We need an air cylinder for builders of packaging and handling machines. It works a lever or flap, so it has to tilt with it, about 30 degrees each way, on two pins at its rod end. Size is 50 bore by 150 stroke, +1/0. Air must be able to drive it both ways, but the first customers only push and let the load bring it back, so supply it with a connection for 10 mm tube and a quiet exhaust. Air is filtered, 0.05 to 1 MPa, with a 1.5 MPa test. At 0.5 MPa it should lift 50 kg with half its thrust, and light loads run at up to 1,000 mm/s. It must land softly at both ends with up to 3.8 J, which is 50 kg plus the rod at 386 mm/s. Users set that from outside with a key, and the adjuster mustn't come out under pressure. If someone sets it wrong, the mount may bend but not snap.

The machine's brackets have 16 H10 holes, 16 deep, for shoulders 75 apart. The rod end is M16 x 1.5, 32 long, and the ports are G1/4. Each end needs a 40 mm centring and four M8 threads on a 46.5 square for our other mountings. Apart from pins, shoulders and air fittings it should pass through a 75 mm square. Retracted it can be 340 mm long at most, and 3 kg complete. It works indoors in some dust. Customers will want to clip position switches to the outside, and to change worn seals with hand tools.

Plan on 20,000 a year of this bore, counting all strokes. We run our own lines and will pay for tooling, but a new stroke shouldn't need any. It's a mid-priced catalogue product, so cost counts, though not ahead of a cylinder that lasts.

The designer's answer:

**What the loads come to**

A 50 mm piston has 1,963 mm², so it pushes with 982 N at 0.5 MPa and 1,963 N at 1 MPa. Lifting 50 kg takes 491 N, half the thrust. With a 20 mm rod the pull is 1,649 × 0.5 = 825 N. The rod can't be much thinner, because its M16 end needs a shoulder behind it.

The hardest case is a landing with the adjuster left open. I estimate that 3.8 J then gives about 30 kN in a rigid machine, fifteen times the greatest thrust. That blow sizes the mount, and the tie rods and the pieces on the rod must bear it too.

**A body that any stroke can share**

One choice is an extruded square body with the covers screwed to its ends. It would work and look smooth, but it needs an extrusion die and eight tapped holes in every body. The other is a plain tube squeezed between two covers by four tie rods. A new stroke then changes only the length of the tube, the tie rods and the piston rod. It also comes apart with a hexagon key, so I take the tie rods.

They lie on the 46.5 mm square that the mountings already demand. Their nuts are sleeves tapped right through: the tie rod enters one end and a mounting screw the other. The nuts' 13 mm counterbores span 59.5 mm, which leads to covers 65 mm square.

At 9 N m each M8 rod pulls about 9 / (0.2 × 0.008) = 5.6 kN, or 22.5 kN for four. Air at 1.5 MPa pushes the covers apart with only 2.9 kN. In a hard landing on the head cover each rod sees 7.5 kN, or 205 MPa over the thread's 36.6 mm². Drawn C45 yields above 500 MPa and bears that, though the joints may open for a moment. The rod's shoulder then presses the front sleeve with 30,000 / 136 = 220 MPa, close to the 240 MPa at which 6061-T6 may yield. If it sinks in on samples, the sleeve's chamfer must shrink.

**Barrel and stroke**

The barrel is aluminium 6063-T6, so that a switch outside can sense a magnet in the piston. It is drawn tube, 55 outside and 50.04 inside, whose bore needs no cutting; hard anodising closes it to 50. At 1.5 MPa its hoop stress is 1.5 × 25 / 2.48 = 15 MPa.

The barrel is 181 long. Two spigots of 5 and a piston of 20.4 leave 150.6 of travel. The tie rods shorten the barrel by about 0.15, which puts the stroke near the middle of its 150 to 151 band. Barrel length is held to 0.1 and piston length to 0.05.

**Stopping 3.8 J within the covers**

A rubber bumper is short and cheap, but nobody can adjust it. Trapped air can be adjusted. A 25 mm sleeve on each side of the piston enters a lip seal 20.5 mm before the end and shuts the main exhaust. The remaining air leaves through a 2 mm bypass and past a needle. The load's energy alone asks for a mean force of 3.8 / 0.0205 = 185 N.

The sleeves are 26 long and run into pockets in the covers, which must be thick for the ports anyway. The cylinder is then 306 mm long when retracted. Separate housings for the pockets, between barrel and covers, would add 21 mm in front and 28 behind, where the sleeve also has a spanner end: 306 + 49 = 355 mm, over the limit.

The seal is a floating urethane ring, so it also works as a check valve: incoming air lifts it and passes round it. It sits in a turned aluminium holder pressed into the spigot. With the holder separate, the die can core the pocket and a wide gallery under the port straight out through the spigot.

The needle has an M5 × 0.5 thread and opens 1.5 mm in three turns. A 10 mm circlip above its head stops it from being screwed out. A barbed ring would need less room, but I expect it to stand only about 0.5 N m on the key, and 20 N on a 50 mm key gives 1 N m. At that torque the thread pushes with about 1 / (0.2 × 0.005) = 1,000 N, or 156 MPa on the 6.4 mm² of the groove's edge. The needle's head is 9.8 mm wide, because the clip would pass over the 6.4 mm collar. The piston lands on the solid face of the spigot, about 510 mm², and 30 kN gives 59 MPa there on average.

**Pins that bend before they break**

Pins cast in one with the aluminium cover would save a joint. In the hard landing each pin carries 15 kN, 8 mm from its root: 15,000 × 8 / 398 mm³ = 301 MPa. That is well past the yield of die-cast aluminium, and past the strength of ordinary grey iron. A separate block of ductile iron, EN-GJS-500-7, yields at about 320 MPa and bends before it breaks. It also leaves one rod cover for every mounting.

The block is 66 mm square, centred on the cover's boss and held by four M8 × 40 screws in the sleeve nuts. At 1 MPa the pins see only 982 × 8 / 398 = 20 MPa, and their holes 982 / (16 × 16) = 3.8 MPa, so plain greased pins will do.

**Guiding and sealing the rod**

The tilting body loads the rod sideways. Retracted, the body's weight gives about 2.1 N m about the pins and their friction 1,963 × 0.15 × 0.008 = 2.4 N m. The rod tip is 46 mm from the pins, so it carries about 100 N and the bush about 130 N. A bronze bush 12 long with 11 of plain bore sees 130 / (20 × 11) = 0.6 MPa. An acetal ring guides the piston.

The rod is cut from bar that comes ground and chromed, so only its ends are machined. Behind the thread it is turned down to 19.5, so that spanner marks on its flats pass the seal at assembly. The rod seal has a scraper lip against dust, set back in the nose so that it stays 2.5 mm inside the chromed length when the rod is in.

**How the pieces are made**

The covers are die-cast in aluminium A380, with pockets and corings formed by the die and the round seats turned afterwards. They are impregnated and leak-tested, since ports and seats cut through the cast skin. The trunnion is sand-cast, parted through its pins, with pins and faces machined. Piston, sleeves, bush and seal holders are turned. The sleeve nuts are cold-formed, because each cylinder takes eight. Seals and wear ring are moulded.

I buy the O-rings, magnet, circlips, rod nut, screws, washers, silencer and elbow. There are no cables. A 10 mm tube goes into the rear elbow, which swivels, and the silencer sits in the front port. For pulling, a second tube fitting replaces the silencer.

**Assembly and service**

1. Give the head cover its seal holder, cushion seal, gasket, needle and circlip, and seat the barrel on it.
2. Stack front sleeve, O-ring and piston on the rod's stem. Screw on the tapped rear sleeve to 22 N m with medium-strength locking compound, and slide the rod into the barrel.
3. Ease the complete rod cover over the rod, then fit the tie rods and tighten the eight nuts crosswise.
4. Bolt on the trunnion, test at 1.5 MPa, and only then add the fittings; the elbow is rated for 10 bar.

For new seals the rod nut comes off with a spanner, and the trunnion and both covers with hexagon keys. Two kinds of O-ring are harder to reach: the one under the piston, behind the locked rear sleeve, and those on the needles, behind the circlips, which take circlip pliers.

**Check against the brief**

- Lift 50 kg with half the thrust: met, 491 of 982 N.
- Stroke 150 +1/0: met, about 150.45 once clamped. Barrel and piston can take 0.15 of that 0.45, which leaves 0.15 for each turned spigot.
- Length, mass and passage: met, with 306 of 340 mm, about 2.5 of 3 kg and 66 of 75 mm square.
- Brackets, rod end, ports, centring and M8 threads: met, with 15.95 mm pins 16 long, shoulders 75 apart, a 32 mm M16 × 1.5 end, G1/4, 39.9 mm bosses and a 46.5 mm square.
- Tilt of 30 degrees each way: met at the pins; the machine must leave room for elbow and tube.
- Drive both ways: met, with a second fitting.
- Test at 1.5 MPa: met by the barrel, with 15 MPa against a yield of at least 170, and by the tie rods, with 2.9 kN against 22.5 kN of clamping. Covers and seal holders are to be tested.
- Noise, dust and life: to be tested.
- Start at 0.05 MPa: to be tested. The piston seal is squeezed only 0.3 mm for this.
- 1,000 mm/s: to be tested, with at most 6.8 kg on the rod. The machine's flow controls must keep heavier loads slower.
- Soft landing at 3.8 J: to be tested. I estimate peaks of 0.7 MPa when it only pushes, and 1.4 MPa with throttled exhaust on 0.5 MPa. With the payload coming down on 1 MPa the estimate is 2.5 MPa, above the test pressure. This is the design's weakest point. Before release, covers, seal holders and needles must stand 1.5 × 2.5 = 3.75 MPa, to be proved on samples with water in the shut cushion alone; thicker walls, if needed, mean changing the die.
- Cushions set from outside: met, with a 2.5 mm key through the circlip.
- Adjuster that stays in: to be tested. With 1 N m on the key the circlip's groove sees 156 MPa, just under the yield of A380 at about 160 MPa, and a greased needle pushes harder. So the groove needs more edge before release: that of a 12 mm circlip has 9.6 mm², and takes a wider needle head.
- Mount that doesn't snap: to be tested. The estimated blow brings the pins to 301 MPa, with little left before yield. Such a landing may also mark the spigot's face, and is no daily duty.
- Seal holder: incoming air at 1 MPa could push it toward the piston with up to 700 N. The loosest press fit needs a press-out test.
- Switches: the magnet is there; their clamps for the tie rods aren't in the model yet, and sensing is to be tested.
- Seals changed by hand: met for the moulded seals and the O-rings of barrel and needles, missed for the one under the piston. The rear sleeve's locking compound is of medium strength, so that two spanners can break it, but its hold in hard landings has to be tested before release. So has its release, since so long a thread may grip harder than the sleeve's aluminium flats can bear. The miss stays open: if either test fails, the sleeve must be of steel or be locked another way.
- Shared tooling: met. Cost: not costed; it needs quotes for 20,000 a year.

design.py (build123d, millimetres) builds the pieces and their assembly, and ends with product, the parts list, where each made piece names the folder of its shop programs. Its other words: bodies: what moves as one, the first standing still; joins: how the copies of a body hold; joints: a tree, each at 0 in the pose drawn; holds_by: the pair that keeps a setting, or hand, or load; flexible: thin and springy; stops: copies that meet at the end of a range; order: each copy with the way it comes from, and how far; show: about six seconds of the product at work; stands: false if it is held, hung or bolted down; mounted: what a wall, door or bench holds; part_of: the larger machine; yearly: how many are made in a year; spec: the ratings, loads, sizes and flows of such a product; drives: what moves each axis; tools: tool points with their payload; tolerances: datums, sizes and fits that matter, by piece. Part 1 of 2:

FILE: design.py
"""Double-acting tie-rod air cylinder, 50 bore x 150 stroke, cushioned at both ends, with a rod-end trunnion."""
import math

from build123d import *


# Cylinder
BORE = 50
ROD = 20
STROKE = 150  # +1/0
STROKE_OVER = 0.6  # puts the stroke in the middle of its band once the tie rods have squeezed the barrel
TRAVEL = STROKE + STROKE_OVER
EXTENDED = 137  # how far the rod stands out of its inner end position
BODY = 94 + STROKE
EDGE, SMALL_EDGE = 0.5, 0.3  # lead-ins and edge breaks
ROUND = 1  # on cast and headed edges
PRESSURE = 0.5  # MPa, rated
PRESSURE_MOST = 1

# Payload and top speed never come together: the cushions take 190 kg at 200 mm/s, 50 kg at 386 mm/s, or 6.8 kg at 1000 mm/s
CUSHION_ENERGY = 3.8  # J, the most that rod and load may bring to either end
ROD_MASS = 0.8  # kg, with the piston
PAYLOAD = 50  # kg, lifted with half the rated thrust
SPEED_MOST = 1000  # mm/s
PAYLOAD_SPEED = math.floor(1000 * math.sqrt(2 * CUSHION_ENERGY / (PAYLOAD + ROD_MASS)))

# Covers; z = 0 is the face that the barrel seats on
SQUARE = 65
COVER = 31.5
COVER_CORNER = 4.5
PARTING, PARTING_STEP = 6.5, 0.15  # the seam of the die
GATE_WIDE, GATE_DEEP = 30, 1.5  # the dressed gate on that seam, on the side nearest the port's thick boss
DRAFT_OUTER = 1
DRAFT_INNER = 2
PAD_WIDTH = 42  # flat round the port
PAD_FROM = 1.5
PAD_TO = 28
PAD_FACE = SQUARE / 2 + 0.2
BOSS_D = 39.9  # 40 e11, ISO 15552
ROD_BOSS = 14
HEAD_BOSS = 4
SPIGOT_D = BORE - 0.1
SPIGOT = 5
GASKET_BORE, GASKET_CORD = 47, 1.5
GASKET_GROOVE_D = 47.6
GASKET_GROOVE = 2
GASKET_AT = -2.5
POCKET_D, POCKET_DRAFT, POCKET_ROUND = 29.2, 1.5, 0.8  # takes the cushion sleeve; left as cast
ROD_POCKET = 23
HEAD_POCKET = 31.5
GALLERY_D, GALLERY_WIDE, GALLERY_CORNER = 38.5, 20, 1.5  # widens the pocket under the port, so that the sleeve never masks it
GALLERY_FLOOR = ROD_POCKET

# End stop: the piston lands on the solid face of the spigot, between the seal holder and the gasket's groove
AIRWAY, AIRWAY_DEEP = 5, 0.4  # keeps the bypass open under the seated piston

# Cushion seal holder; it is pressed into the spigot as far as a shoulder, closes the gallery, and stays 0.5 clear of the piston
HOLDER_SEAT_D, HOLDER_PRESS, HOLDER_STOP = 39, 0.06, 3.5
HOLDER, HOLDER_BORE = 8, 27  # its flank backs the cushion seal close to the sleeve
CUSHION_GROOVE_D, CUSHION_GROOVE = 35, 5
CUSHION_FLANK = HOLDER_STOP - (HOLDER - CUSHION_GROOVE) / 2  # the flank that the cushion seal shuts on

# Coring from the outer face; it leaves 3 of metal or more round the port and the needle's gland
CORING_FROM, CORING_TO, CORING_HALF = 21, 28.5, 15  # between boss, wall and corners
CORING_FLOOR, CORING_ROUND = 6, 2
VALVE_CORING_FROM, VALVE_CORING_FLOOR = 4.5, 15.5  # behind the needle
PORT_CORING_FROM, PORT_CORING_FLOOR = -1, 26  # behind the port

# Coring from the inner face, between the barrel's seat and the pad: solid, the foot of the port's boss would sink
FOOT_FROM, FOOT_TO, FOOT_WIDE, FOOT_DEEP = 27.8, 30.2, 19, 8.5
PORT_WALL = 3

# Rod bearing and seal in the rod cover
BUSH_SEAT_D = 26
BUSH_PRESS = 0.05
BUSH_CLOSING = 0.03  # what pressing takes off its bore
BUSH_BORE = ROD + 0.03 + BUSH_CLOSING  # 20 F7 once pressed in
BUSH = 12
BUSH_STOP = 34
LAND_D = 23
ROD_SEAL_GROOVE_D = 28
ROD_SEAL_GROOVE = 5.5
NOSE_D = 24
NOSE, NOSE_FLARE = 4.5, 2.5  # sets the scraper back, so that it stays on the chrome when the rod is in
ROD_SEAL_AT = COVER + ROD_BOSS - NOSE

# Ports, G1/4 to ISO 228 and ISO 1179-1; depths count from the pad
PORT_D, PORT_PITCH = 13.16, 1.337
PORT_AT = COVER - 15.5
PORT_OFFSET = 5
PORT_SPOT_D, PORT_SPOT = 20, 0.3
PORT_DRILL, PORT_TAPPED = 11.8, 21  # the tap runs right through into the gallery, and leaves 13 of full thread
ROD_SIDE, HEAD_SIDE = -1, 1  # the side of each cover on which its port lies

# Cushion valve; depths count from the pad
NEEDLE_AT = 9
NEEDLE_OFFSET = 10.5
RING_BORE, RING_DEPTH = 10, 2  # down to the ring's underside
RECESS = 4.8  # takes the needle's head
GLAND_D, GLAND_DEPTH = 6.5, 9
NEEDLE_D, NEEDLE_PITCH = 5, 0.5
NEEDLE_TAPPED = 15.5
CHAMBER_D, CHAMBER_DEPTH = NEEDLE_D - NEEDLE_PITCH, 17
SEAT_D, SEAT_HOLE_DEPTH = 2, 26
BYPASS_D, BYPASS_OFFSET, BYPASS_DEPTH = 2, 12, 14.7
DRILL_POINT = 140
NEEDLE_TRAVEL = 1.5
NEEDLE_OPEN = 1  # two turns off its seat

# Cushion needle, set with a 2.5 key at 0.5 N m at most; z = 0 is the top of its head
NEEDLE_HEAD_D, NEEDLE_HEAD = RING_BORE - 0.2, 1  # too wide for the retaining ring
KEY = 2.55  # 2.52 to 2.58 once plated, as in ISO 4762
KEY_DEPTH, KEY_PILOT = 2.5, 2.5
COLLAR_D, COLLAR = GLAND_D - 0.1, 5.1
NEEDLE_SEAL_BORE, NEEDLE_SEAL_CORD = 4.5, 1
NEEDLE_GROOVE_D, NEEDLE_GROOVE, NEEDLE_GROOVE_AT = 4.9, 1.3, -3.75
NEEDLE_RELIEF_D, NEEDLE_RELIEF = 4.2, 1.2
NEEDLE_THREAD_END = 11.2  # eight turns stay engaged at the open stop
NECK_D, TIP_D, CONE = 3, 1.25, 3.5

# Retaining ring, DIN 472 10 x 1, as it lies in its groove; the needle's key passes its lugs
RING_GROOVE_D, RING_GROOVE = 10.4, 1.1
RING_D = RING_GROOVE_D + 0.05  # it springs outward
RING_THICK, RING_WIDE = 1, 1.4
RING_LUG, RING_LUGS, RING_GAP = 3.2, 5.8, 1.2
RING_EYE_D, RING_EYE_X, RING_EYE_Y = 1.2, 3.3, 1.75  # for circlip pliers

# Barrel, of precision-drawn cylinder tube
BARREL_D = 55
BARREL_BORE = BORE + 0.04  # as drawn; hard anodising closes it to 50 H8
BARREL = BODY - 2 * COVER
BARREL_LEAD, LEAD_ANGLE = 1.4, 25  # eases the seals in

# Tie rods and their sleeve nuts, tightened to 9 N m; four M8 on a square of 46.5 at each end, ISO 15552
BOLT_SQUARE = 46.5
TIE_D = 25.4 * 9 / 32  # 9/32 inch drawn wire, on which M8 is rolled
TIE_THREAD_D, TIE_PITCH = 8, 1.25
TIE_THREAD = 10  # a nut run to its end leaves 16.5 free for the mounting screw, and 8 for the other nut
TIE_HOLE = 8.5
TIE_ENGAGED = 9
NUT_SEAT = 5
NUT_BORE = 13
TIE_NUT_D, TIE_NUT = 12.5, 26
TIE_KEY, TIE_KEY_DEPTH = 8.1, 4
TIE = BARREL + 2 * (NUT_SEAT + TIE_ENGAGED)

# Piston; z = 0 is its rod side
PISTON_D = BORE - 0.6
PISTON = BARREL - 2 * SPIGOT - TRAVEL
PISTON_EDGE = 1  # keeps it off the lip of the barrel gasket's groove
STEM_BORE = 14
PISTON_GASKET_D, PISTON_GASKET = 16.4, 2
SEAL_GROOVE_D, SEAL_GROOVE, SEAL_AT = 42, 3.2, 4
MAGNET_GROOVE_D, MAGNET_GROOVE, MAGNET_AT = 42, 4.2, 9.7
WEAR_GROOVE_D, WEAR_GROOVE, WEAR_AT = 46.8, 5.2, 15.8
MAGNET_D, MAGNET = 49, 4
WEAR_D, WEAR = BORE - 0.2, 5
SPLIT = 1.5  # lets both rings spring over the piston
SLEEVE_D, SLEEVE = 25, 26
SLEEVE_TAPER, SLEEVE_NOSE_D = 3, 22  # finds the floating cushion seal

# The rear sleeve is tapped, and clamps piston and front sleeve on the rod's shoulder with 22 N m
SLEEVE_ENGAGED, SLEEVE_TAPPED, SLEEVE_DRILLED = 20, 22.5, 25
DRIVE_D, DRIVE, DRIVE_FLATS = 20, 7, 6  # its end, for the same spanner as the rod's flats

# Moulded seals, drawn free
PISTON_SEAL_D, PISTON_SEAL = BORE + 0.6, 2.8  # lightly squeezed, so that the rod starts at 0.05 MPa
PISTON_SEAL_FOOT, PISTON_SEAL_WAIST = 1, 1.8
ROD_SEAL, ROD_SEAL_WEB, ROD_SEAL_EDGE = 5, 2.4, 4.2
LIP, LIP_PRELOAD, LIP_RELIEF = 1, 0.3, 0.3
SCRAPER = 2
CUSHION_SEAL_D, CUSHION_SEAL, CUSHION_RIM, CUSHION_WEB = CUSHION_GROOVE_D - 1, 3.6, 2, 1.6
CUSHION_HIGH, CUSHION_PRELOAD = 4.4, 0.45
NOTCHES, NOTCH_WIDE, NOTCH = 8, 3.5, 1  # pass the incoming air

# Piston rod; z = 0 is its tip. Rod end M16 x 1.5 x 32, ISO 15552
ROD_D = ROD - 0.04  # 20 f8 over the chrome
ROD_OUT = 58  # tip to cover, retracted
END_D, END_PITCH, END = 16, 1.5, 32
END_RELIEF_D, END_RELIEF = 13.7, 3
END_CHAMFER = 1.2
WRENCH_D, WRENCH = 19.5, 12  # turned down, with its lead-in, so that spanner marks pass the seal at assembly
FLATS, FLATS_LONG = 17, 7
FLATS_TURN = 40
STEM_D, STEM_PITCH = STEM_BORE - 0.05, 1.5
STEM_THREAD = SLEEVE_ENGAGED + 2 * STEM_PITCH  # runs out inside the piston
CENTRE_D, CENTRE_ANGLE = 4, 60  # centre hole in the stem
STEM = SLEEVE + PISTON + SLEEVE_ENGAGED
SHOULDER_AT = ROD_OUT + BODY - COVER - SPIGOT - PISTON - SLEEVE
ROD_LENGTH = SHOULDER_AT + STEM
ROD_NUT_AF, ROD_NUT = 24, 8  # ISO 8675 M16 x 1.5
ROD_NUT_TURN = 5

# Trunnion; z = 0 lies on the rod cover. Pins 16 e9 x 16, shoulders 75 apart, as ISO 15552 MT4
BLOCK, BLOCK_THICK, BLOCK_CORNER = 66, 24.5, 7
BLOCK_ROUND, BLOCK_BACK_ROUND = 4.5, 1.5
BLOCK_DRAFT, BLOCK_STEP = 2, 0.25  # the seam of the mould runs through the pins
BLOCK_BORE = 40
PIVOT_AT = 12
PIN_D, PIN, PIN_CHAMFER = 15.95, 16, 1
SHOULDERS = 75
SHOULDER_D, SHOULDER_ROOT_D, SHOULDER_BLEND = 21, 23.5, 12
SCREW_HOLE = 9
SPOT_D, SPOT_AT = 16, 24

# Trunnion screws, ISO 4762 M8 x 40, on serrated washers; tightened like the sleeve nuts that they go into
SCREW_HEAD_D, SCREW_HEAD = 13, 8
SCREW, SCREW_KEY, SCREW_KEY_DEPTH = 40, 6, 4.4
WASHER_D, WASHER_HOLE, WASHER = 15, 8.4, 1.6  # DIN 6798 A, as clamped
WASHER_TEETH, WASHER_ROOT_D, WASHER_SLIT, WASHER_TWIST = 16, 11, 0.6, 55

# Silencer and elbow, G1/4; z = 0 is the underside of the hexagon
FITTING_THREAD = 8
ELBOW_SEAL_D, ELBOW_SEAL = 16.5, 1.5
FITTING_BORE = 7
SILENCER_AF, SILENCER_HEX = 16, 6
SILENCER_RIM_D, SILENCER_HIGH = 15.8, 8
DISC_D, DISC = 13.5, 2.5
SILENCER_TURN = 22
ELBOW_AF, ELBOW_HEX = 17, 4
ELBOW_D, ELBOW_SOCKET = 17, 16.5
KNEE_D, KNEE_AT = 15, 20.5
LEG_D = 18.8
LEG_FROM, LEG_TO = 8, 25
RELEASE_D, RELEASE = 17, 3.5
TUBE = 10
SWIVEL_D, SWIVEL, SWIVEL_PLAY = 11, 8, 0.1
KNEE_BORE = 8
RELEASE_SLEEVE_D, RELEASE_SLEEVE = 12, 5

UP = (Align.CENTER, Align.CENTER, Align.MIN)
DOWN = (Align.CENTER, Align.CENTER, Align.MAX)
CORNERS = [(a * BOLT_SQUARE / 2, b * BOLT_SQUARE / 2) for a, b in ((1, 1), (-1, 1), (-1, -1), (1, -1))]


def point(d):
    """Length of the point of a drill of diameter d."""
    return d / 2 / math.tan(math.radians(DRILL_POINT / 2))


SEAT_DEPTH = CHAMBER_DEPTH + point(CHAMBER_D - SEAT_D)
NEEDLE = SEAT_DEPTH - RING_DEPTH - NEEDLE_TRAVEL + CONE * (SEAT_D - TIP_D) / (NECK_D - TIP_D)


def rims(part, d, *levels):
    """The round edges of diameter d at these heights."""
    return [e for e in part.edges().filter_by(GeomType.CIRCLE) if abs(2 * e.radius - d) < 0.001 and any(abs(e.center().Z - z) < 0.001 for z in levels)]


def port_plane(side):
    return Plane((side * PORT_OFFSET, PAD_FACE, PORT_AT), x_dir=(0, 0, -1), z_dir=(0, 1, 0))


def needle_plane(side):
    return Plane((-side * NEEDLE_OFFSET, PAD_FACE, NEEDLE_AT), x_dir=(0, 0, -1), z_dir=(0, 1, 0))


def bypass_at(side):
    """Where the bypass opens in the spigot's face."""
    return Vector(-side * BYPASS_OFFSET, PAD_FACE - BYPASS_DEPTH, -SPIGOT)


def airway_plane(side):
    """On the spigot's face, with x through the bypass."""
    return Plane((0, 0, -SPIGOT), x_dir=(bypass_at(side).X, bypass_at(side).Y, 0), z_dir=(0, 0, 1))


def drilled(d, depth):
    """What a drill takes out, down from z = 0."""
    with BuildPart() as hole:
        with BuildSketch(Plane.XZ):
            Polygon((0, 0), (0, -depth - point(d)), (d / 2, -depth), (d / 2, 0), align=None)
        revolve(axis=Axis.Z)
    return hole.part


def cover_block():
    """The square body of both covers, as it leaves the die."""
    with BuildPart() as block:
        with BuildSketch(Plane.XY.offset(PARTING)) as outline:
            RectangleRounded(SQUARE, SQUARE, COVER_CORNER)
        extrude(outline.sketch, amount=COVER - PARTING, taper=DRAFT_OUTER)
        with BuildSketch(Plane.XY.offset(PARTING)) as outline:
            RectangleRounded(SQUARE - 2 * PARTING_STEP, SQUARE - 2 * PARTING_STEP, COVER_CORNER - PARTING_STEP)
        extrude(outline.sketch, amount=-PARTING, taper=DRAFT_INNER)
        levels = block.edges().group_by(Axis.Z)
        fillet(levels[0] + levels[-1], ROUND)
        with Locations((0, PAD_FACE, PAD_FROM)):
            Box(PAD_WIDTH, ROUND, PAD_TO - PAD_FROM, align=(Align.CENTER, Align.MAX, Align.MIN))
    return block.part


def coring(left, right, floor):
    """A pocket between the boss and the wall toward +y, open to the outer face."""
    with BuildPart() as pocket:
        with BuildSketch(Plane.XY.offset(COVER)) as outline:
            with Locations(((left + right) / 2, CORING_TO)):
                Rectangle(abs(right - left), CORING_TO, align=(Align.CENTER, Align.MAX))
            Circle(CORING_FROM, mode=Mode.SUBTRACT)
            fillet(outline.vertices(), CORING_ROUND)
        extrude(amount=floor - COVER, taper=DRAFT_INNER)
        fillet(pocket.edges().group_by(Axis.Z)[0], ROUND)
    return pocket.part


def outer_corings(side):
    """Three pockets between the corners, and two shallower ones behind needle and port."""
    wide = coring(-CORING_HALF, CORING_HALF, CORING_FLOOR)
    return [*(Rot(0, 0, angle) * wide for angle in (90, 180, 270)),
            coring(-side * VALVE_CORING_FROM, -side * CORING_HALF, VALVE_CORING_FLOOR),
            coring(side * PORT_CORING_FROM, side * CORING_HALF, PORT_CORING_FLOOR)]


def foot_coring(side):
    """A crescent outside the barrel's seat, whose floor follows the port's boss."""
    with BuildPart() as pocket:
        with BuildSketch():
            with Locations((side * PORT_OFFSET, FOOT_TO)):
                Rectangle(FOOT_WIDE, FOOT_TO / 2, align=(Align.CENTER, Align.MAX))
            Circle(FOOT_FROM, mode=Mode.SUBTRACT)
        extrude(amount=FOOT_DEEP)
        draft(pocket.faces().sort_by(Axis.Z)[1:-1], Plane.XY, POCKET_DRAFT)
        with Locations(port_plane(side)):
            Cylinder(PORT_D / 2 + PORT_WALL, PORT_TAPPED, align=DOWN, mode=Mode.SUBTRACT)
        fillet(pocket.edges() - pocket.faces().sort_by(Axis.Z)[0].edges(), POCKET_ROUND)
    return pocket.part


def cushion_pocket(side, depth):
    """The pocket with its gallery."""
    with BuildPart() as gallery:
        with BuildSketch(Plane.XY.offset(-SPIGOT)) as outline:
            Circle(GALLERY_D / 2)
            with Locations((side * PORT_OFFSET, 0)):
                Rectangle(GALLERY_WIDE, GALLERY_D, align=(Align.CENTER, Align.MIN), mode=Mode.INTERSECT)
            fillet(outline.vertices(), GALLERY_CORNER)
        extrude(amount=SPIGOT + GALLERY_FLOOR, taper=POCKET_DRAFT)
        fillet(gallery.edges().group_by(Axis.Z)[-1], POCKET_ROUND)
    with BuildPart() as pocket:
        with BuildSketch(Plane.XY.offset(-SPIGOT)):
            Circle(POCKET_D / 2)
        extrude(amount=SPIGOT + depth, taper=POCKET_DRAFT)
        fillet(pocket.edges().group_by(Axis.Z)[-1], POCKET_ROUND)
        add(gallery.part)
    return pocket.part


def cover(side, boss, depth):
    """What both covers share: spigot, boss, cushion pocket, tie-rod holes, port and cushion valve."""
    block, cored = cover_block(), [*outer_corings(side), foot_coring(side)]
    pocket = cushion_pocket(side, depth)
    valve = [drilled(CHAMBER_D, CHAMBER_DEPTH), drilled(SEAT_D, SEAT_HOLE_DEPTH)]
    bypass = drilled(BYPASS_D, SPIGOT + NEEDLE_AT)
    with BuildPart() as body:
        add(block)
        with Locations((side * (PAD_FACE - ROUND / 2), 0, PARTING)):
            Box(ROUND, GATE_WIDE, GATE_DEEP, align=UP)
        add(cored, mode=Mode.SUBTRACT)
        with Locations((0, 0, COVER)):
            Cylinder(BOSS_D / 2, boss, align=UP)
        Cylinder(SPIGOT_D / 2, SPIGOT, align=DOWN)
        chamfer(rims(body, BOSS_D, COVER + boss) + rims(body, SPIGOT_D, -SPIGOT), EDGE)
        with BuildSketch(Plane.XY.offset(GASKET_AT)):
            Circle(BORE / 2)
            Circle(GASKET_GROOVE_D / 2, mode=Mode.SUBTRACT)
        extrude(amount=GASKET_GROOVE / 2, both=True, mode=Mode.SUBTRACT)
        add(pocket, mode=Mode.SUBTRACT)
        with Locations(Plane((0, 0, -SPIGOT), z_dir=(0, 0, -1))):
            CounterSinkHole(HOLDER_SEAT_D / 2, HOLDER_SEAT_D / 2 + SMALL_EDGE, SPIGOT + HOLDER_STOP, 90)
        with BuildSketch(airway_plane(side)):
            Rectangle(BARREL_D / 2, AIRWAY, align=(Align.MIN, Align.CENTER))
        extrude(amount=AIRWAY_DEEP, mode=Mode.SUBTRACT)
        with Locations(*[(x, y, COVER) for x, y in CORNERS]):
            CounterSinkHole(NUT_BORE / 2, NUT_BORE / 2 + SMALL_EDGE, COVER - NUT_SEAT, 90)
        with Locations(*[Location((x, y, 0), (180, 0, 0)) for x, y in CORNERS]):
            CounterSinkHole(TIE_HOLE / 2, TIE_HOLE / 2 + SMALL_EDGE, NUT_SEAT, 90)
        with Locations(port_plane(side)):
            Cylinder(PORT_SPOT_D / 2, PORT_SPOT, align=DOWN, mode=Mode.SUBTRACT)
            CounterSinkHole(PORT_D / 2, PORT_D / 2 + PORT_SPOT + SMALL_EDGE, PORT_TAPPED, 90)
        with Locations(needle_plane(side)):
            CounterSinkHole(RING_BORE / 2, RING_BORE / 2 + SMALL_EDGE, RECESS, 90)
            Cylinder(NEEDLE_D / 2, NEEDLE_TAPPED, align=DOWN, mode=Mode.SUBTRACT)
            add(valve, mode=Mode.SUBTRACT)
        with Locations(needle_plane(side).offset(RING_THICK - RING_DEPTH)):
            Cylinder(RING_GROOVE_D / 2, RING_GROOVE, align=DOWN, mode=Mode.SUBTRACT)
        with Locations(needle_plane(side).offset(-RECESS)):
            CounterSinkHole(GLAND_D / 2, GLAND_D / 2 + SMALL_EDGE, GLAND_DEPTH - RECESS, 90)
        with Locations(Plane(bypass_at(side), z_dir=(0, 0, -1))):
            add(bypass, mode=Mode.SUBTRACT)
    return body.part


def make_rod_cover():
    shared = cover(ROD_SIDE, ROD_BOSS, ROD_POCKET)
    with BuildPart() as body:
        add(shared)
        Hole(LAND_D / 2)
        with Locations((0, 0, BUSH_STOP)):
            Cylinder(BUSH_SEAT_D / 2, BUSH_STOP - ROD_POCKET, align=DOWN, mode=Mode.SUBTRACT)
        with Locations((0, 0, ROD_SEAL_AT)):
            Cylinder(ROD_SEAL_GROOVE_D / 2, ROD_SEAL_GROOVE, align=DOWN, mode=Mode.SUBTRACT)
            Cylinder(NOSE_D / 2, NOSE, align=UP, mode=Mode.SUBTRACT)
        with Locations((0, 0, ROD_POCKET + EDGE)):
            Cone(BUSH_SEAT_D / 2 + 1.5 * EDGE, BUSH_SEAT_D / 2, 1.5 * EDGE, align=DOWN, mode=Mode.SUBTRACT)
        chamfer(rims(body, NOSE_D, COVER + ROD_BOSS), NOSE_FLARE)
    return body.part


def make_head_cover():
    return cover(HEAD_SIDE, HEAD_BOSS, HEAD_POCKET)


def make_barrel():
    mouth = BARREL_BORE / 2 + BARREL_LEAD * math.tan(math.radians(LEAD_ANGLE))
    with BuildPart() as barrel:
        with BuildSketch(Plane.XZ):
            Polygon((mouth, 0), (BARREL_D / 2, 0), (BARREL_D / 2, BARREL), (mouth, BARREL), (BARREL_BORE / 2, BARREL - BARREL_LEAD), (BARREL_BORE / 2, BARREL_LEAD), align=None)
        revolve(axis=Axis.Z)
    return barrel.part


def make_bush():
    outside = BUSH_SEAT_D + BUSH_PRESS
    with BuildPart() as bush:
        Cylinder(outside / 2, BUSH, align=UP)
        Hole(BUSH_BORE / 2)
        chamfer(bush.edges().filter_by(GeomType.CIRCLE), EDGE)
    return bush.part


def make_seal_holder():
    """The same either way round."""
    with BuildPart() as holder:
        Cylinder((HOLDER_SEAT_D + HOLDER_PRESS) / 2, HOLDER, align=UP)
        Hole(HOLDER_BORE / 2)
        chamfer(holder.edges().filter_by(GeomType.CIRCLE), EDGE)
        with Locations((0, 0, HOLDER / 2)):
            Cylinder(CUSHION_GROOVE_D / 2, CUSHION_GROOVE, mode=Mode.SUBTRACT)
    return holder.part


def make_piston_rod():
    with BuildPart() as rod:
        Cylinder(END_D / 2, END - END_RELIEF, align=UP)
        Cylinder(END_RELIEF_D / 2, END, align=UP)
        with Locations((0, 0, END)):
            Cylinder(WRENCH_D / 2, WRENCH - EDGE, align=UP)
        with Locations((0, 0, END + WRENCH)):
            Cone(WRENCH_D / 2, ROD_D / 2, EDGE, align=DOWN)
        with Locations((0, 0, SHOULDER_AT)):
            Cylinder(ROD_D / 2, SHOULDER_AT - END - WRENCH, align=DOWN)
            Cylinder(STEM_D / 2, STEM, align=UP)
        chamfer(rims(rod, END_D, 0) + rims(rod, STEM_D, ROD_LENGTH), END_CHAMFER)
        chamfer(rims(rod, WRENCH_D, END), EDGE)
        with Locations((0, 0, ROD_LENGTH)):
            Cone(0, CENTRE_D / 2, CENTRE_D / 2 / math.tan(math.radians(CENTRE_ANGLE / 2)), align=DOWN, mode=Mode.SUBTRACT)
        with PolarLocations(FLATS / 2, 2):
            with Locations((0, 0, END)):
                Box(ROD, ROD, FLATS_LONG, align=(Align.MIN, Align.CENTER, Align.MIN), mode=Mode.SUBTRACT)
    return rod.part


def make_piston():
    with BuildPart() as piston:
        Cylinder(PISTON_D / 2, PISTON, align=UP)
        Hole(STEM_BORE / 2)
        Cylinder(PISTON_GASKET_D / 2, PISTON_GASKET, align=UP, mode=Mode.SUBTRACT)
        chamfer(rims(piston, PISTON_D, 0, PISTON), PISTON_EDGE)
        chamfer(rims(piston, STEM_BORE, PISTON), EDGE)
        chamfer(rims(piston, PISTON_GASKET_D, 0), SMALL_EDGE)
        for d, width, z in ((SEAL_GROOVE_D, SEAL_GROOVE, SEAL_AT), (MAGNET_GROOVE_D, MAGNET_GROOVE, MAGNET_AT), (WEAR_GROOVE_D, WEAR_GROOVE, WEAR_AT)):
            with BuildSketch(Plane.XY.offset(z)):
                Circle(BORE / 2)
                Circle(d / 2, mode=Mode.SUBTRACT)
            extrude(amount=width / 2, both=True, mode=Mode.SUBTRACT)
    return piston.part


def sleeve_outside():
    """The sealing face and the lead-in of both cushion sleeves; z = 0 lies on the piston."""
    with BuildPart() as sleeve:
        Cylinder(SLEEVE_D / 2, SLEEVE - SLEEVE_TAPER, align=UP)
        with Locations((0, 0, SLEEVE)):
            Cone(SLEEVE_D / 2, SLEEVE_NOSE_D / 2, SLEEVE_TAPER, align=DOWN)
    return sleeve.part


def make_cushion_sleeve():
    outside = sleeve_outside()
    with BuildPart() as sleeve:
        add(outside)
        Hole(STEM_BORE / 2)
        chamfer(rims(sleeve, STEM_BORE, SLEEVE), EDGE)
    return sleeve.part


def make_tapped_cushion_sleeve():
    outside, hole = sleeve_outside(), drilled(STEM_BORE - STEM_PITCH, SLEEVE_DRILLED)
    with BuildPart() as sleeve:
        add(outside)
        Cylinder(DRIVE_D / 2, SLEEVE + DRIVE, align=UP)
        chamfer(rims(sleeve, DRIVE_D, SLEEVE + DRIVE), EDGE)
        with PolarLocations(FLATS / 2, 2):
            with Locations((0, 0, SLEEVE + DRIVE)):
                Box(DRIVE_D, DRIVE_D, DRIVE_FLATS, align=(Align.MIN, Align.CENTER, Align.MAX), mode=Mode.SUBTRACT)
        with Locations(Plane((0, 0, 0), z_dir=(0, 0, -1))):
            CounterSinkHole(STEM_BORE / 2, STEM_BORE / 2 + SMALL_EDGE, SLEEVE_TAPPED, 90)
            add(hole, mode=Mode.SUBTRACT)
    return sleeve.part


def make_wear_ring():
    with BuildPart() as ring:
        Cylinder(WEAR_D / 2, WEAR)
        Hole(WEAR_GROOVE_D / 2)
        Box(WEAR_D, SPLIT, WEAR, align=(Align.MIN, Align.CENTER, Align.CENTER), mode=Mode.SUBTRACT)
    return ring.part


def make_magnet():
    with BuildPart() as ring:
        Cylinder(MAGNET_D / 2, MAGNET)
        Hole(MAGNET_GROOVE_D / 2)
        Box(MAGNET_D, SPLIT, MAGNET, align=(Align.MIN, Align.CENTER, Align.CENTER), mode=Mode.SUBTRACT)
    return ring.part


def make_piston_seal():
    """A flat foot, a waist that flexes and a round bead that seals both ways."""
    root, half = SEAL_GROOVE_D / 2, PISTON_SEAL / 2
    bead = PISTON_SEAL_D / 2 - half
    waist = (root + PISTON_SEAL_FOOT + bead) / 2
    with BuildPart() as seal:
        with BuildSketch(Plane.XZ):
            with BuildLine():
                Polyline((bead, half), (waist, PISTON_SEAL_WAIST / 2), (root + PISTON_SEAL_FOOT, half), (root, half),
                         (root, -half), (root + PISTON_SEAL_FOOT, -half), (waist, -PISTON_SEAL_WAIST / 2), (bead, -half))
                ThreePointArc((bead, -half), (PISTON_SEAL_D / 2, 0), (bead, half))
            make_face()
        revolve(axis=Axis.Z)
    return seal.part


def make_rod_seal():
    """A U-cup that opens to +z, toward the air, with a scraper lip below its heel."""
    inner, outer = ROD / 2, ROD_SEAL_GROOVE_D / 2
    middle = (inner + outer) / 2
    with BuildPart() as seal:
        with BuildSketch(Plane.XZ):
            Polygon((outer - LIP_RELIEF, 0), (outer + LIP_PRELOAD, ROD_SEAL_EDGE), (outer - LIP_RELIEF, ROD_SEAL), (outer - LIP_RELIEF - LIP, ROD_SEAL),
                    (middle + LIP_RELIEF, ROD_SEAL_WEB), (middle - LIP_RELIEF, ROD_SEAL_WEB),
                    (inner + LIP_RELIEF + LIP, ROD_SEAL), (inner + LIP_RELIEF, ROD_SEAL), (inner - LIP_PRELOAD, ROD_SEAL_EDGE), (inner + LIP_RELIEF, 0),
                    (inner - LIP_PRELOAD, -SCRAPER), (inner - LIP_PRELOAD + LIP, -SCRAPER), (NOSE_D / 2 - LIP_RELIEF, 0), align=None)
        revolve(axis=Axis.Z)
    return seal.part


def make_cushion_seal():
    """A check valve: cushion air shuts its flat back on the groove's flank; incoming air lifts it off, and passes round it and through the notches in its rim."""
    edge, outer = SLEEVE_D / 2 - CUSHION_PRELOAD, CUSHION_SEAL_D / 2
    heel = SLEEVE_D / 2 + LIP_RELIEF
    with BuildPart() as seal:
        with BuildSketch(Plane.XZ):
            Polygon((heel, 0), (outer, 0), (outer - LIP_RELIEF / 2, CUSHION_HIGH), (outer - CUSHION_RIM, CUSHION_HIGH), (outer - CUSHION_RIM - LIP_RELIEF, CUSHION_WEB),
                    (heel + LIP, CUSHION_WEB), (edge + LIP, CUSHION_SEAL), (edge, CUSHION_SEAL), align=None)
        revolve(axis=Axis.Z)
        with BuildSketch(Plane.XY.offset(CUSHION_HIGH)):
            with PolarLocations(outer - CUSHION_RIM / 2, NOTCHES):
                Rectangle(CUSHION_RIM + LIP, NOTCH_WIDE)
        extrude(amount=-NOTCH, mode=Mode.SUBTRACT)
    return seal.part


def make_cushion_needle():
    pilot = drilled(KEY_PILOT, KEY_DEPTH)
    with BuildPart() as needle:
        Cylinder(NEEDLE_HEAD_D / 2, NEEDLE_HEAD, align=DOWN)
        Cylinder(COLLAR_D / 2, COLLAR, align=DOWN)
        Cylinder(NEEDLE_RELIEF_D / 2, COLLAR + NEEDLE_RELIEF, align=DOWN)
        with Locations((0, 0, -NEEDLE_THREAD_END)):
            Cylinder(NEEDLE_D / 2, NEEDLE_THREAD_END - COLLAR - NEEDLE_RELIEF, align=UP)
        Cylinder(NECK_D / 2, NEEDLE - CONE, align=DOWN)
        with Locations((0, 0, -NEEDLE)):
            Cone(TIP_D / 2, NECK_D / 2, CONE, align=UP)
        chamfer(rims(needle, NEEDLE_D, -NEEDLE_THREAD_END) + rims(needle, COLLAR_D, -COLLAR), SMALL_EDGE)
        with BuildSketch(Plane.XY.offset(NEEDLE_GROOVE_AT)):
            Circle(GLAND_D / 2)
            Circle(NEEDLE_GROOVE_D / 2, mode=Mode.SUBTRACT)
        extrude(amount=NEEDLE_GROOVE / 2, both=True, mode=Mode.SUBTRACT)
        with BuildSketch():
            RegularPolygon(KEY / 2, 6, major_radius=False)
        extrude(amount=-KEY_DEPTH, mode=Mode.SUBTRACT)
        add(pilot, mode=Mode.SUBTRACT)
    return needle.part


def make_retaining_ring():
    with BuildPart() as ring:
        Cylinder(RING_D / 2, RING_THICK, align=UP)
        with BuildSketch():
            Circle(RING_D / 2 - RING_WIDE)
            with Locations((RING_D / 2, 0)):
                Rectangle(RING_LUG, RING_LUGS, align=(Align.MAX, Align.CENTER), mode=Mode.SUBTRACT)
            Rectangle(RING_D, RING_GAP, align=(Align.MIN, Align.CENTER))
            with Locations((RING_EYE_X, RING_EYE_Y), (RING_EYE_X, -RING_EYE_Y)):
                Circle(RING_EYE_D / 2)
        extrude(amount=RING_THICK, mode=Mode.SUBTRACT)
    return ring.part


def make_tie_rod():
    with BuildPart() as rod:
        Cylinder(TIE_D / 2, TIE, align=UP)
        with Locations((0, 0, 0), (0, 0, TIE - TIE_THREAD)):
            Cylinder(TIE_THREAD_D / 2, TIE_THREAD, align=UP)
        chamfer(rims(rod, TIE_THREAD_D, 0, TIE), EDGE)
    return rod.part


def make_tie_rod_nut():
    """A sleeve tapped right through: the tie rod takes its inner end, a mounting screw its outer end."""
    with BuildPart() as nut:
        Cylinder(TIE_NUT_D / 2, TIE_NUT, align=UP)
        Hole(TIE_THREAD_D / 2)
        chamfer(rims(nut, TIE_NUT_D, 0, TIE_NUT) + rims(nut, TIE_THREAD_D, 0), SMALL_EDGE)
        with BuildSketch(Plane.XY.offset(TIE_NUT)):
            RegularPolygon(TIE_KEY / 2, 6, major_radius=False)
        extrude(amount=-TIE_KEY_DEPTH, mode=Mode.SUBTRACT)
    return nut.part


def trunnion_block():
    """The cast block with its two shoulders."""
    with BuildPart() as block:
        with BuildSketch(Plane.XY.offset(PIVOT_AT)) as outline:
            RectangleRounded(BLOCK, BLOCK, BLOCK_CORNER)
        extrude(outline.sketch, amount=-PIVOT_AT, taper=BLOCK_DRAFT)
        with BuildSketch(Plane.XY.offset(PIVOT_AT)) as outline:
            RectangleRounded(BLOCK - 2 * BLOCK_STEP, BLOCK - 2 * BLOCK_STEP, BLOCK_CORNER - BLOCK_STEP)
        extrude(outline.sketch, amount=BLOCK_THICK - PIVOT_AT, taper=BLOCK_DRAFT)
        fillet(block.edges().group_by(Axis.Z)[-1], BLOCK_ROUND)
        fillet(block.edges().group_by(Axis.Z)[0], BLOCK_BACK_ROUND)
        face, root, inside = SHOULDERS / 2, BLOCK / 2 - EDGE, BLOCK / 2 - BLOCK_ROUND
        for way in (1, -1):
            with BuildSketch(Plane((0, 0, PIVOT_AT), x_dir=(way, 0, 0), z_dir=(0, way, 0))) as shoulder:
                with BuildLine():
                    Polyline((root, SHOULDER_ROOT_D / 2), (inside, SHOULDER_ROOT_D / 2), (inside, 0), (face, 0), (face, SHOULDER_D / 2))
                    RadiusArc((face, SHOULDER_D / 2), (root, SHOULDER_ROOT_D / 2), SHOULDER_BLEND)
                make_face()
            revolve(shoulder.sketch, axis=Axis((0, 0, PIVOT_AT), (1, 0, 0)))
    return block.part


def make_trunnion():
    block = trunnion_block()
    with BuildPart() as trunnion:
        add(block)
        with Locations((0, 0, PIVOT_AT)):
            Cylinder(PIN_D / 2, SHOULDERS + 2 * PIN, rotation=(0, 90, 0))
        ends = trunnion.faces().sort_by(Axis.X)
        chamfer(ends[0].edges() + ends[-1].edges(), PIN_CHAMFER)
        Hole(BLOCK_BORE / 2)
        chamfer(rims(trunnion, BLOCK_BORE, 0), EDGE)
        with Locations(*[(x, y, BLOCK_THICK) for x, y in CORNERS]):
            CounterBoreHole(SCREW_HOLE / 2, SPOT_D / 2, BLOCK_THICK - SPOT_AT)
    return trunnion.part


def hexagon(across, high):
    """A hexagon with its corners turned off at 30 degrees on both faces."""
    land, corner = 0.95 * across / 2, across / math.sqrt(3)
    drop = (across - land) * math.tan(math.radians(30))
    with BuildPart() as prism:
        with BuildSketch():
            RegularPolygon(corner, 6)
        extrude(amount=high)
        with BuildSketch(Plane.XZ):
            Polygon((land, 0), (across, 0), (across, drop), align=None)
        revolve(axis=Axis.Z, mode=Mode.SUBTRACT)
        with BuildSketch(Plane.XZ):
            Polygon((land, high), (across, high - drop), (across, high), align=None)
        revolve(axis=Axis.Z, mode=Mode.SUBTRACT)
    return prism.part


def make_rod_nut():
    """A thin jam nut: it locks the machine's clevis or eye, whose own thread carries the thrust."""
    blank = hexagon(ROD_NUT_AF, ROD_NUT)
    with BuildPart() as nut:
        add(blank)
        Hole(END_D / 2)
        chamfer(rims(nut, END_D, 0, ROD_NUT), EDGE)
    return nut.part


def o_ring(bore, cord):
    with BuildPart() as ring:
        Torus((bore + cord) / 2, cord / 2)
    return ring.part


def make_barrel_gasket():
    return o_ring(GASKET_BORE, GASKET_CORD)


def make_piston_gasket():
    return o_ring(STEM_BORE, GASKET_CORD)


def make_needle_seal():
    return o_ring(NEEDLE_SEAL_BORE, NEEDLE_SEAL_CORD)


def make_trunnion_screw():
    with BuildPart() as screw:
        Cylinder(SCREW_HEAD_D / 2, SCREW_HEAD, align=UP)
        Cylinder(TIE_THREAD_D / 2, SCREW, align=DOWN)
        fillet(rims(screw, SCREW_HEAD_D, SCREW_HEAD), ROUND)
        chamfer(rims(screw, TIE_THREAD_D, -SCREW), EDGE)
        with BuildSketch(Plane.XY.offset(SCREW_HEAD)):
            RegularPolygon(SCREW_KEY / 2, 6, major_radius=False)
        extrude(amount=-SCREW_KEY_DEPTH, mode=Mode.SUBTRACT)
    return screw.part


def make_lock_washer():
    with BuildPart() as washer:
        Cylinder(WASHER_D / 2, WASHER, align=UP)
        Hole(WASHER_HOLE / 2)
        with PolarLocations(WASHER_D / 2, WASHER_TEETH):
            with Locations((0, 0, WASHER / 2)):
                Box(WASHER_D - WASHER_ROOT_D, WASHER_SLIT, 3 * WASHER, rotation=(WASHER_TWIST, 0, 0), mode=Mode.SUBTRACT)
    return washer.part


def fitting(across, high):
    """A G1/4 stud under a hexagon."""
    head = hexagon(across, high)
    with BuildPart() as stud:
        add(head)
        Cylinder(PORT_D / 2, FITTING_THREAD, align=DOWN)
        chamfer(rims(stud, PORT_D, -FITTING_THREAD), EDGE)
    return stud.part


def make_silencer():
    stud = fitting(SILENCER_AF, SILENCER_HEX)
    with BuildPart() as body:
        add(stud)
        Cylinder(SILENCER_RIM_D / 2, SILENCER_HIGH, align=UP)
        fillet(rims(body, SILENCER_RIM_D, SILENCER_HIGH), ROUND)
        with Locations((0, 0, SILENCER_HIGH)):
            CounterBoreHole(FITTING_BORE / 2, DISC_D / 2, DISC + EDGE)
    return body.part


def make_silencer_disc():
    with BuildPart() as disc:
        with Locations((0, 0, SILENCER_HIGH - EDGE)):
            Cylinder(DISC_D / 2, DISC, align=DOWN)
    return disc.part


def make_elbow_stud():
    blank = fitting(ELBOW_AF, ELBOW_HEX)
    with BuildPart() as stud:
        add(blank)
        Cylinder(SWIVEL_D / 2, ELBOW_HEX + SWIVEL, align=UP)
        Hole(FITTING_BORE / 2)
    return stud.part


def make_elbow_seal():
    with BuildPart() as ring:
        Cylinder(ELBOW_SEAL_D / 2, ELBOW_SEAL, align=DOWN)
        Hole(PORT_D / 2)
    return ring.part


def make_elbow_body():
    leg = Plane.YZ.shift_origin((0, 0, KNEE_AT))
    with BuildPart() as body:
        with Locations((0, 0, ELBOW_HEX)):
            Cylinder(ELBOW_D / 2, ELBOW_SOCKET - ELBOW_HEX, align=UP)
        with Locations(leg.offset(LEG_FROM)):
            Cylinder(LEG_D / 2, LEG_TO - LEG_FROM, align=UP)
        fillet(body.faces().sort_by(Axis.X)[-1].edges(), EDGE)
        with Locations((0, 0, KNEE_AT)):
            Cylinder(KNEE_D / 2, KNEE_AT - ELBOW_SOCKET, align=DOWN)
            Sphere(KNEE_D / 2, rotation=(90, 0, 0))
        with Locations(leg):
            Cylinder(KNEE_D / 2, LEG_FROM, align=UP)
            Cylinder(FITTING_BORE / 2, LEG_TO, align=UP, mode=Mode.SUBTRACT)
        Cylinder((SWIVEL_D + SWIVEL_PLAY) / 2, ELBOW_HEX + SWIVEL, align=UP, mode=Mode.SUBTRACT)
        Cylinder(KNEE_BORE / 2, KNEE_AT + KNEE_BORE / 2, align=UP, mode=Mode.SUBTRACT)
        with Locations(leg.offset(LEG_TO)):
            CounterBoreHole(TUBE / 2, RELEASE_SLEEVE_D / 2, RELEASE_SLEEVE, LEG_TO - LEG_FROM)
    return body.part


def make_release_ring():
    """z = 0 is the end of the elbow's leg."""
    with BuildPart() as ring:
        with Locations((0, 0, RELEASE)):
            Cylinder(RELEASE_D / 2, RELEASE / 2, align=DOWN)
            Cylinder(RELEASE_SLEEVE_D / 2, RELEASE + RELEASE_SLEEVE, align=DOWN)
            CounterSinkHole(TUBE / 2, RELEASE_SLEEVE_D / 2, counter_sink_angle=90)
        fillet(rims(ring, RELEASE_D, RELEASE), ROUND)
    return ring.part

# Places
AXIS = BLOCK / 2
TIP = -ROD_OUT - EXTENDED
FRONT = Plane((COVER, 0, AXIS), x_dir=(0, -1, 0), z_dir=(-1, 0, 0)).location
REAR = Plane((BODY - COVER, 0, AXIS), x_dir=(0, 0, 1), z_dir=(1, 0, 0)).location
ENDS = ((FRONT, ROD_SIDE), (REAR, HEAD_SIDE))
FLIP = Rot(180, 0, 0)
ON_ROD = Plane((TIP, 0, AXIS), x_dir=(0, -1, 0), z_dir=(1, 0, 0)).location * Rot(0, 0, -FLATS_TURN)
ON_PISTON = ON_ROD * Pos(0, 0, SHOULDER_AT + SLEEVE)
ON_TRUNNION = FRONT * Pos(0, 0, COVER)
VALVES = [end * needle_plane(side).location for end, side in ENDS]
NEEDLES = [valve * Pos(0, 0, NEEDLE_OPEN - NEEDLE_TRAVEL - RING_DEPTH) for valve in VALVES]
FRONT_PORT = FRONT * port_plane(ROD_SIDE).offset(-PORT_SPOT).location
REAR_PORT = REAR * port_plane(HEAD_SIDE).offset(ELBOW_SEAL - PORT_SPOT).location

if __name__ == "__main__":
    holder, cushion_seal, gasket = make_seal_holder(), make_cushion_seal(), make_barrel_gasket()
    needle, needle_seal, retaining_ring = make_cushion_needle(), make_needle_seal(), make_retaining_ring()
    tie_rod, tie_rod_nut, screw, washer = make_tie_rod(), make_tie_rod_nut(), make_trunnion_screw(), make_lock_washer()
    assembly = Compound(children=[
        FRONT * make_rod_cover(),  # Rod cover-1
        REAR * make_head_cover(),  # Head cover-1
        FRONT * FLIP * make_barrel(),  # Barrel-1
        FRONT * Pos(0, 0, BUSH_STOP - BUSH) * make_bush(),  # Bush-1
        FRONT * Pos(0, 0, ROD_SEAL_AT) * FLIP * make_rod_seal(),  # Rod seal-1
        *[end * Pos(0, 0, HOLDER_STOP - HOLDER) * holder for end, _ in ENDS],  # Seal holder
        *[end * Pos(0, 0, CUSHION_FLANK) * FLIP * cushion_seal for end, _ in ENDS],  # Cushion seal
        *[end * Pos(0, 0, GASKET_AT) * gasket for end, _ in ENDS],  # Barrel gasket
        *[place * needle for place in NEEDLES],  # Cushion needle
        *[place * Pos(0, 0, NEEDLE_GROOVE_AT) * needle_seal for place in NEEDLES],  # Needle seal
        *[valve * Pos(0, 0, -RING_DEPTH) * retaining_ring for valve in VALVES],  # Retaining ring
        *[FRONT * Pos(x, y, NUT_SEAT + TIE_ENGAGED - TIE) * tie_rod for x, y in CORNERS],  # Tie rod
        *[end * Pos(x, y, NUT_SEAT) * tie_rod_nut for end, _ in ENDS for x, y in CORNERS],  # Tie-rod nut
        ON_ROD * make_piston_rod(),  # Piston rod-1
        ON_PISTON * make_piston(),  # Piston-1
        ON_PISTON * FLIP * make_cushion_sleeve(),  # Cushion sleeve-1
        ON_PISTON * Pos(0, 0, PISTON) * make_tapped_cushion_sleeve(),  # Tapped cushion sleeve-1
        ON_PISTON * Pos(0, 0, PISTON_GASKET / 2) * make_piston_gasket(),  # Piston gasket-1
        ON_PISTON * Pos(0, 0, SEAL_AT) * make_piston_seal(),  # Piston seal-1
        ON_PISTON * Pos(0, 0, MAGNET_AT) * make_magnet(),  # Magnet-1
        ON_PISTON * Pos(0, 0, WEAR_AT) * make_wear_ring(),  # Wear ring-1
        ON_ROD * Pos(0, 0, END - END_RELIEF - ROD_NUT) * Rot(0, 0, -ROD_NUT_TURN) * make_rod_nut(),  # Rod nut-1
        ON_TRUNNION * make_trunnion(),  # Trunnion-1
        *[ON_TRUNNION * Pos(x, y, SPOT_AT) * washer for x, y in CORNERS],  # Lock washer
        *[ON_TRUNNION * Pos(x, y, SPOT_AT + WASHER) * screw for x, y in CORNERS],  # Trunnion screw
        FRONT_PORT * Rot(0, 0, SILENCER_TURN) * make_silencer(),  # Silencer-1
        FRONT_PORT * make_silencer_disc(),  # Silencer disc-1
        REAR_PORT * make_elbow_stud(),  # Elbow stud-1
        REAR_PORT * make_elbow_seal(),  # Elbow seal-1
        REAR_PORT * make_elbow_body(),  # Elbow body-1
        REAR_PORT * Pos(LEG_TO, 0, KNEE_AT) * Rot(0, 90, 0) * make_release_ring(),  # Release ring-1
    ])


def copies(name, *numbers):
    return [f"{name}-{n}" for n in numbers]


def spot(place, x=0, y=0, z=0):
    return [round(v, 3) for v in (place * Pos(x, y, z)).position]


def thread(male, d, pitch, start, end):
    """A thread along a piece's z, from one height to another."""
    return {"male": male, "d": d, "pitch": pitch, "from": [0, 0, start], "to": [0, 0, end]}


def cover_threads(side):
    port, valve = port_plane(side).location, needle_plane(side).location
    return [{"male": False, "d": PORT_D, "pitch": PORT_PITCH, "from": spot(port), "to": spot(port, z=GALLERY_D / 2 - PAD_FACE - PORT_PITCH)},
            {"male": False, "d": NEEDLE_D, "pitch": NEEDLE_PITCH, "from": spot(valve, z=-GLAND_DEPTH), "to": spot(valve, z=-NEEDLE_TAPPED)}]


def cover_steps(n, outward, port_way):
    """The seals and the cushion valve of cover n."""
    inward = [-v for v in outward]
    return [{"put": [f"Seal holder-{n}"], "from": inward, "travel": 15},
            {"put": [f"Cushion seal-{n}"], "from": inward, "travel": 15},
            {"put": [f"Barrel gasket-{n}"], "from": inward, "travel": 10},
            {"group": f"needle {n}", "steps": [{"put": [f"Cushion needle-{n}"]}, {"put": [f"Needle seal-{n}"], "from": [-v for v in port_way], "travel": 20}]},
            {"put": [f"@needle {n}"], "from": port_way, "travel": 25},
            {"put": [f"Retaining ring-{n}"], "from": port_way, "travel": 10}]


FORWARD, BACKWARD, UPWARD, NEAR = [-1, 0, 0], [1, 0, 0], [0, 0, 1], [0, -1, 0]
AREA = math.pi * BORE ** 2 / 4
CUSHION = SLEEVE - SLEEVE_TAPER * (1 - 2 * CUSHION_PRELOAD / (SLEEVE_D - SLEEVE_NOSE_D)) - (SPIGOT + CUSHION_FLANK - CUSHION_SEAL)
MID_CUSHION = round(CUSHION / 2)
TRAPPED = (0, -(BORE + SLEEVE_D) / 4, -SPIGOT - MID_CUSHION / 2)  # in the cushion's air, between piston and spigot
SHUT, WIDE = -360 * NEEDLE_OPEN / NEEDLE_PITCH, 360 * (NEEDLE_TRAVEL - NEEDLE_OPEN) / NEEDLE_PITCH
SILENCER = "flat silencer G1/4, brass with sintered bronze disc, 12 bar"
ELBOW = "one-touch male elbow G1/4 with captive sealing ring, for 10 mm tube, 10 bar"
STUD = [thread(True, PORT_D, PORT_PITCH, 0, -FITTING_THREAD)]

product = {
    "name": "Tie-rod air cylinder 50 x 150 with rod-end trunnion",
    "yearly": 20000,  # this bore in all strokes, which share every tool
    "pieces": {
        # Both covers are impregnated with resin before painting, and leak-tested
        "Rod cover": {"folder": "rod_cover", "material": "aluminium A380", "finish": "#9a9ca0 paint", "threads": cover_threads(ROD_SIDE)},
        "Head cover": {"folder": "head_cover", "material": "aluminium A380", "finish": "#9a9ca0 paint", "threads": cover_threads(HEAD_SIDE)},
        "Barrel": {"folder": "barrel", "material": "aluminium 6063-T6", "finish": "anodised aluminium"},
        "Bush": {"folder": "bush", "material": "phosphor bronze", "finish": "bronze"},
        "Rod seal": {"folder": "rod_seal", "material": "rubber NBR", "finish": "black rubber"},
        "Seal holder": {"folder": "seal_holder", "material": "aluminium 6061-T6", "finish": "aluminium"},  # chromated
        "Cushion seal": {"folder": "cushion_seal", "material": "TPU", "finish": "#d8c690 plastic"},
        "Cushion needle": {"folder": "cushion_needle", "material": "free-cutting steel 11SMnPb30", "finish": "nickel",
                           "threads": [thread(True, NEEDLE_D, NEEDLE_PITCH, -COLLAR - NEEDLE_RELIEF, -NEEDLE_THREAD_END)]},
        "Retaining ring": {"bought": "retaining ring DIN 472 10x1", "material": "spring steel", "finish": "blackened steel", "grams": 0.3, "flexible": True},
        "Tie rod": {"folder": "tie_rod", "material": "steel C45", "finish": "zinc steel",
                    "threads": [thread(True, TIE_THREAD_D, TIE_PITCH, 0, TIE_THREAD), thread(True, TIE_THREAD_D, TIE_PITCH, TIE - TIE_THREAD, TIE)]},
        "Tie-rod nut": {"folder": "tie_rod_nut", "material": "cold-heading steel C10C", "finish": "nickel",
                        "threads": [thread(False, TIE_THREAD_D, TIE_PITCH, 0, TIE_NUT - TIE_KEY_DEPTH)]},
        "Piston rod": {"folder": "piston_rod", "material": "steel C45", "finish": "chrome",  # the bar comes ground and hard chromed; the cut ends stay bare
                       "threads": [thread(True, END_D, END_PITCH, 0, END - END_RELIEF), thread(True, STEM_BORE, STEM_PITCH, ROD_LENGTH - STEM_THREAD, ROD_LENGTH)]},
        "Piston": {"folder": "piston", "material": "aluminium 6061-T6", "finish": "aluminium"},  # chromated
        "Cushion sleeve": {"folder": "cushion_sleeve", "material": "aluminium 6061-T6", "finish": "anodised aluminium"},
        "Tapped cushion sleeve": {"folder": "tapped_cushion_sleeve", "material": "aluminium 6061-T6", "finish": "anodised aluminium",
                                  "threads": [thread(False, STEM_BORE, STEM_PITCH, 0, SLEEVE_TAPPED)]},
        "Piston seal": {"folder": "piston_seal", "material": "rubber NBR", "finish": "black rubber"},
        "Wear ring": {"folder": "wear_ring", "material": "acetal (POM)", "finish": "#4a4038 plastic", "flexible": True},
        "Trunnion": {"folder": "trunnion", "material": "ductile iron", "finish": "#868b90 paint"},  # EN-GJS-500-7: its pins take the blow when the piston lands hard
        "Barrel gasket": {"bought": "ORING 47x1.5", "material": "rubber NBR"},
        "Piston gasket": {"bought": "ORING 14x1.5", "material": "rubber NBR"},
        "Needle seal": {"bought": "ORING 4.5x1", "material": "rubber NBR"},
        "Magnet": {"bought": "split piston magnet ring 49 x 42 x 4, ferrite bonded in nitrile rubber", "material": "rubber NBR", "finish": "#3a302c plastic", "grams": 7},
        "Rod nut": {"bought": "thin hexagon nut ISO 8675 M16x1.5", "material": "steel", "finish": "nickel", "grams": 18,
                    "threads": [thread(False, END_D, END_PITCH, 0, ROD_NUT)]},
        "Trunnion screw": {"bought": "ISO4762 M8x40", "finish": "zinc steel"},
        "Lock washer": {"bought": "serrated lock washer DIN 6798 A 8.4", "material": "spring steel", "finish": "blackened steel", "grams": 1},
        "Silencer": {"bought": SILENCER, "material": "brass", "finish": "brass", "grams": 13, "threads": STUD},
        "Silencer disc": {"bought": SILENCER, "material": "sintered bronze", "finish": "bronze", "grams": 2},
        "Elbow stud": {"bought": ELBOW, "material": "brass", "finish": "nickel", "grams": 18, "threads": STUD},
        "Elbow seal": {"bought": ELBOW, "material": "PA6", "finish": "dark grey plastic", "grams": 0.2},
        "Elbow body": {"bought": ELBOW, "material": "PBT", "finish": "black plastic", "grams": 9},
        "Release ring": {"bought": ELBOW, "material": "acetal (POM)", "finish": "#1f4f9f plastic", "grams": 0.6},
    },
    "tolerances": {
        # Only their press fits in the covers' H7 seats keep these two from following the rod inward
        "Seal holder": {"features": [{"at": [(HOLDER_SEAT_D + HOLDER_PRESS) / 2, 0, HOLDER / 2], "size": "js7"}]},
        "Bush": {"features": [{"at": [(BUSH_SEAT_D + BUSH_PRESS) / 2, 0, BUSH / 2], "size": "js7"}]},
        # These two lengths set the stroke
        "Barrel": {"datums": [[BARREL_D / 2 - EDGE, 0, 0]], "features": [{"at": [BARREL_D / 2 - EDGE, 0, BARREL], "place": 0.1}]},
        "Piston": {"datums": [[SEAL_GROOVE_D / 2, 0, 0], [WEAR_GROOVE_D / 2, 0, WEAR_AT]], "features": [{"at": [SEAL_GROOVE_D / 2, 0, PISTON], "place": 0.05}]},
    },
    "bodies": {
        "cylinder": ["Trunnion-1", "Rod cover-1", "Barrel-1", "Head cover-1"],
        "rod": ["Piston rod-1", "Piston-1", "Cushion sleeve-1", "Tapped cushion sleeve-1", "Piston gasket-1", "Piston seal-1", "Magnet-1", "Wear ring-1", "Rod nut-1"],
        "front needle": ["Cushion needle-1", "Needle seal-1"],
        "rear needle": ["Cushion needle-2", "Needle seal-2"],
        "elbow": ["Elbow body-1", "Release ring-1"],
    },
    "joins": [["Bush-1", "Rod cover-1", "press"],
              ["Seal holder-1", "Rod cover-1", "press"], ["Seal holder-2", "Head cover-1", "press"],
              ["Retaining ring-1", "Rod cover-1", "press"], ["Retaining ring-2", "Head cover-1", "press"],  # sprung into their grooves
              ["Tapped cushion sleeve-1", "Piston rod-1", "glue"],  # medium-strength locking compound in the thread
              ["Silencer disc-1", "Silencer-1", "crimp"]],
    "joints": [
        {"name": "rod", "type": "turn-slide", "on": "cylinder", "moves": "rod", "at": [0, 0, AXIS], "axis": FORWARD, "range": [-EXTENDED, TRAVEL - EXTENDED]},
        {"name": "front cushion", "type": "screw", "on": "cylinder", "moves": "front needle", "at": spot(NEEDLES[0]), "axis": UPWARD, "pitch": NEEDLE_PITCH,
         "range": [SHUT, WIDE], "holds_by": ["Needle seal-1", "Rod cover-1"]},
        {"name": "rear cushion", "type": "screw", "on": "cylinder", "moves": "rear needle", "at": spot(NEEDLES[1]), "axis": NEAR, "pitch": NEEDLE_PITCH,
         "range": [SHUT, WIDE], "holds_by": ["Needle seal-2", "Head cover-1"]},
        {"name": "elbow swivel", "type": "hinge", "on": "cylinder", "moves": "elbow", "at": spot(REAR_PORT), "axis": NEAR, "holds_by": ["Elbow stud-1", "Elbow body-1"]},  # by the O-ring between them
    ],
    "stops": [
        {"joint": "rod.slide", "at": TRAVEL - EXTENDED, "between": ["Piston-1", "Rod cover-1"]},
        {"joint": "rod.slide", "at": -EXTENDED, "between": ["Piston-1", "Head cover-1"]},
        {"joint": "front cushion", "at": SHUT, "between": ["Cushion needle-1", "Rod cover-1"]},
        {"joint": "front cushion", "at": WIDE, "between": ["Cushion needle-1", "Retaining ring-1"]},
        {"joint": "rear cushion", "at": SHUT, "between": ["Cushion needle-2", "Head cover-1"]},
        {"joint": "rear cushion", "at": WIDE, "between": ["Cushion needle-2", "Retaining ring-2"]},
    ],
    # Supply: filtered air, 0.05 to 1 MPa, from the machine's valve; its dump valve stops the drive. There is no electric part.
    # Push: 10 mm tube, elbow, head cover's pocket, behind the piston. Exhaust: rod cover's pocket, silencer.
    # As piped it only pushes, and the load brings it back; with a fitting in place of the silencer it pulls with 825 N.
    # Over the last 20.5 mm each way a sleeve shuts the pocket, and the air leaves by the bypass and the needle.
    # The machine's flow controls keep the speed within the cushions' rating: as piped, both in the elbow's line; double-acting, one on each exhaust.
    "drives": [{"joint": "rod.slide", "by": ["Barrel-1", "Piston-1"], "rated": round(AREA * PRESSURE), "peak": round(AREA * PRESSURE_MOST), "speed": SPEED_MOST, "brake": False}],
    "tools": [{"on": "Piston rod-1", "at": [TIP, 0, AXIS], "payload_kg": PAYLOAD}],
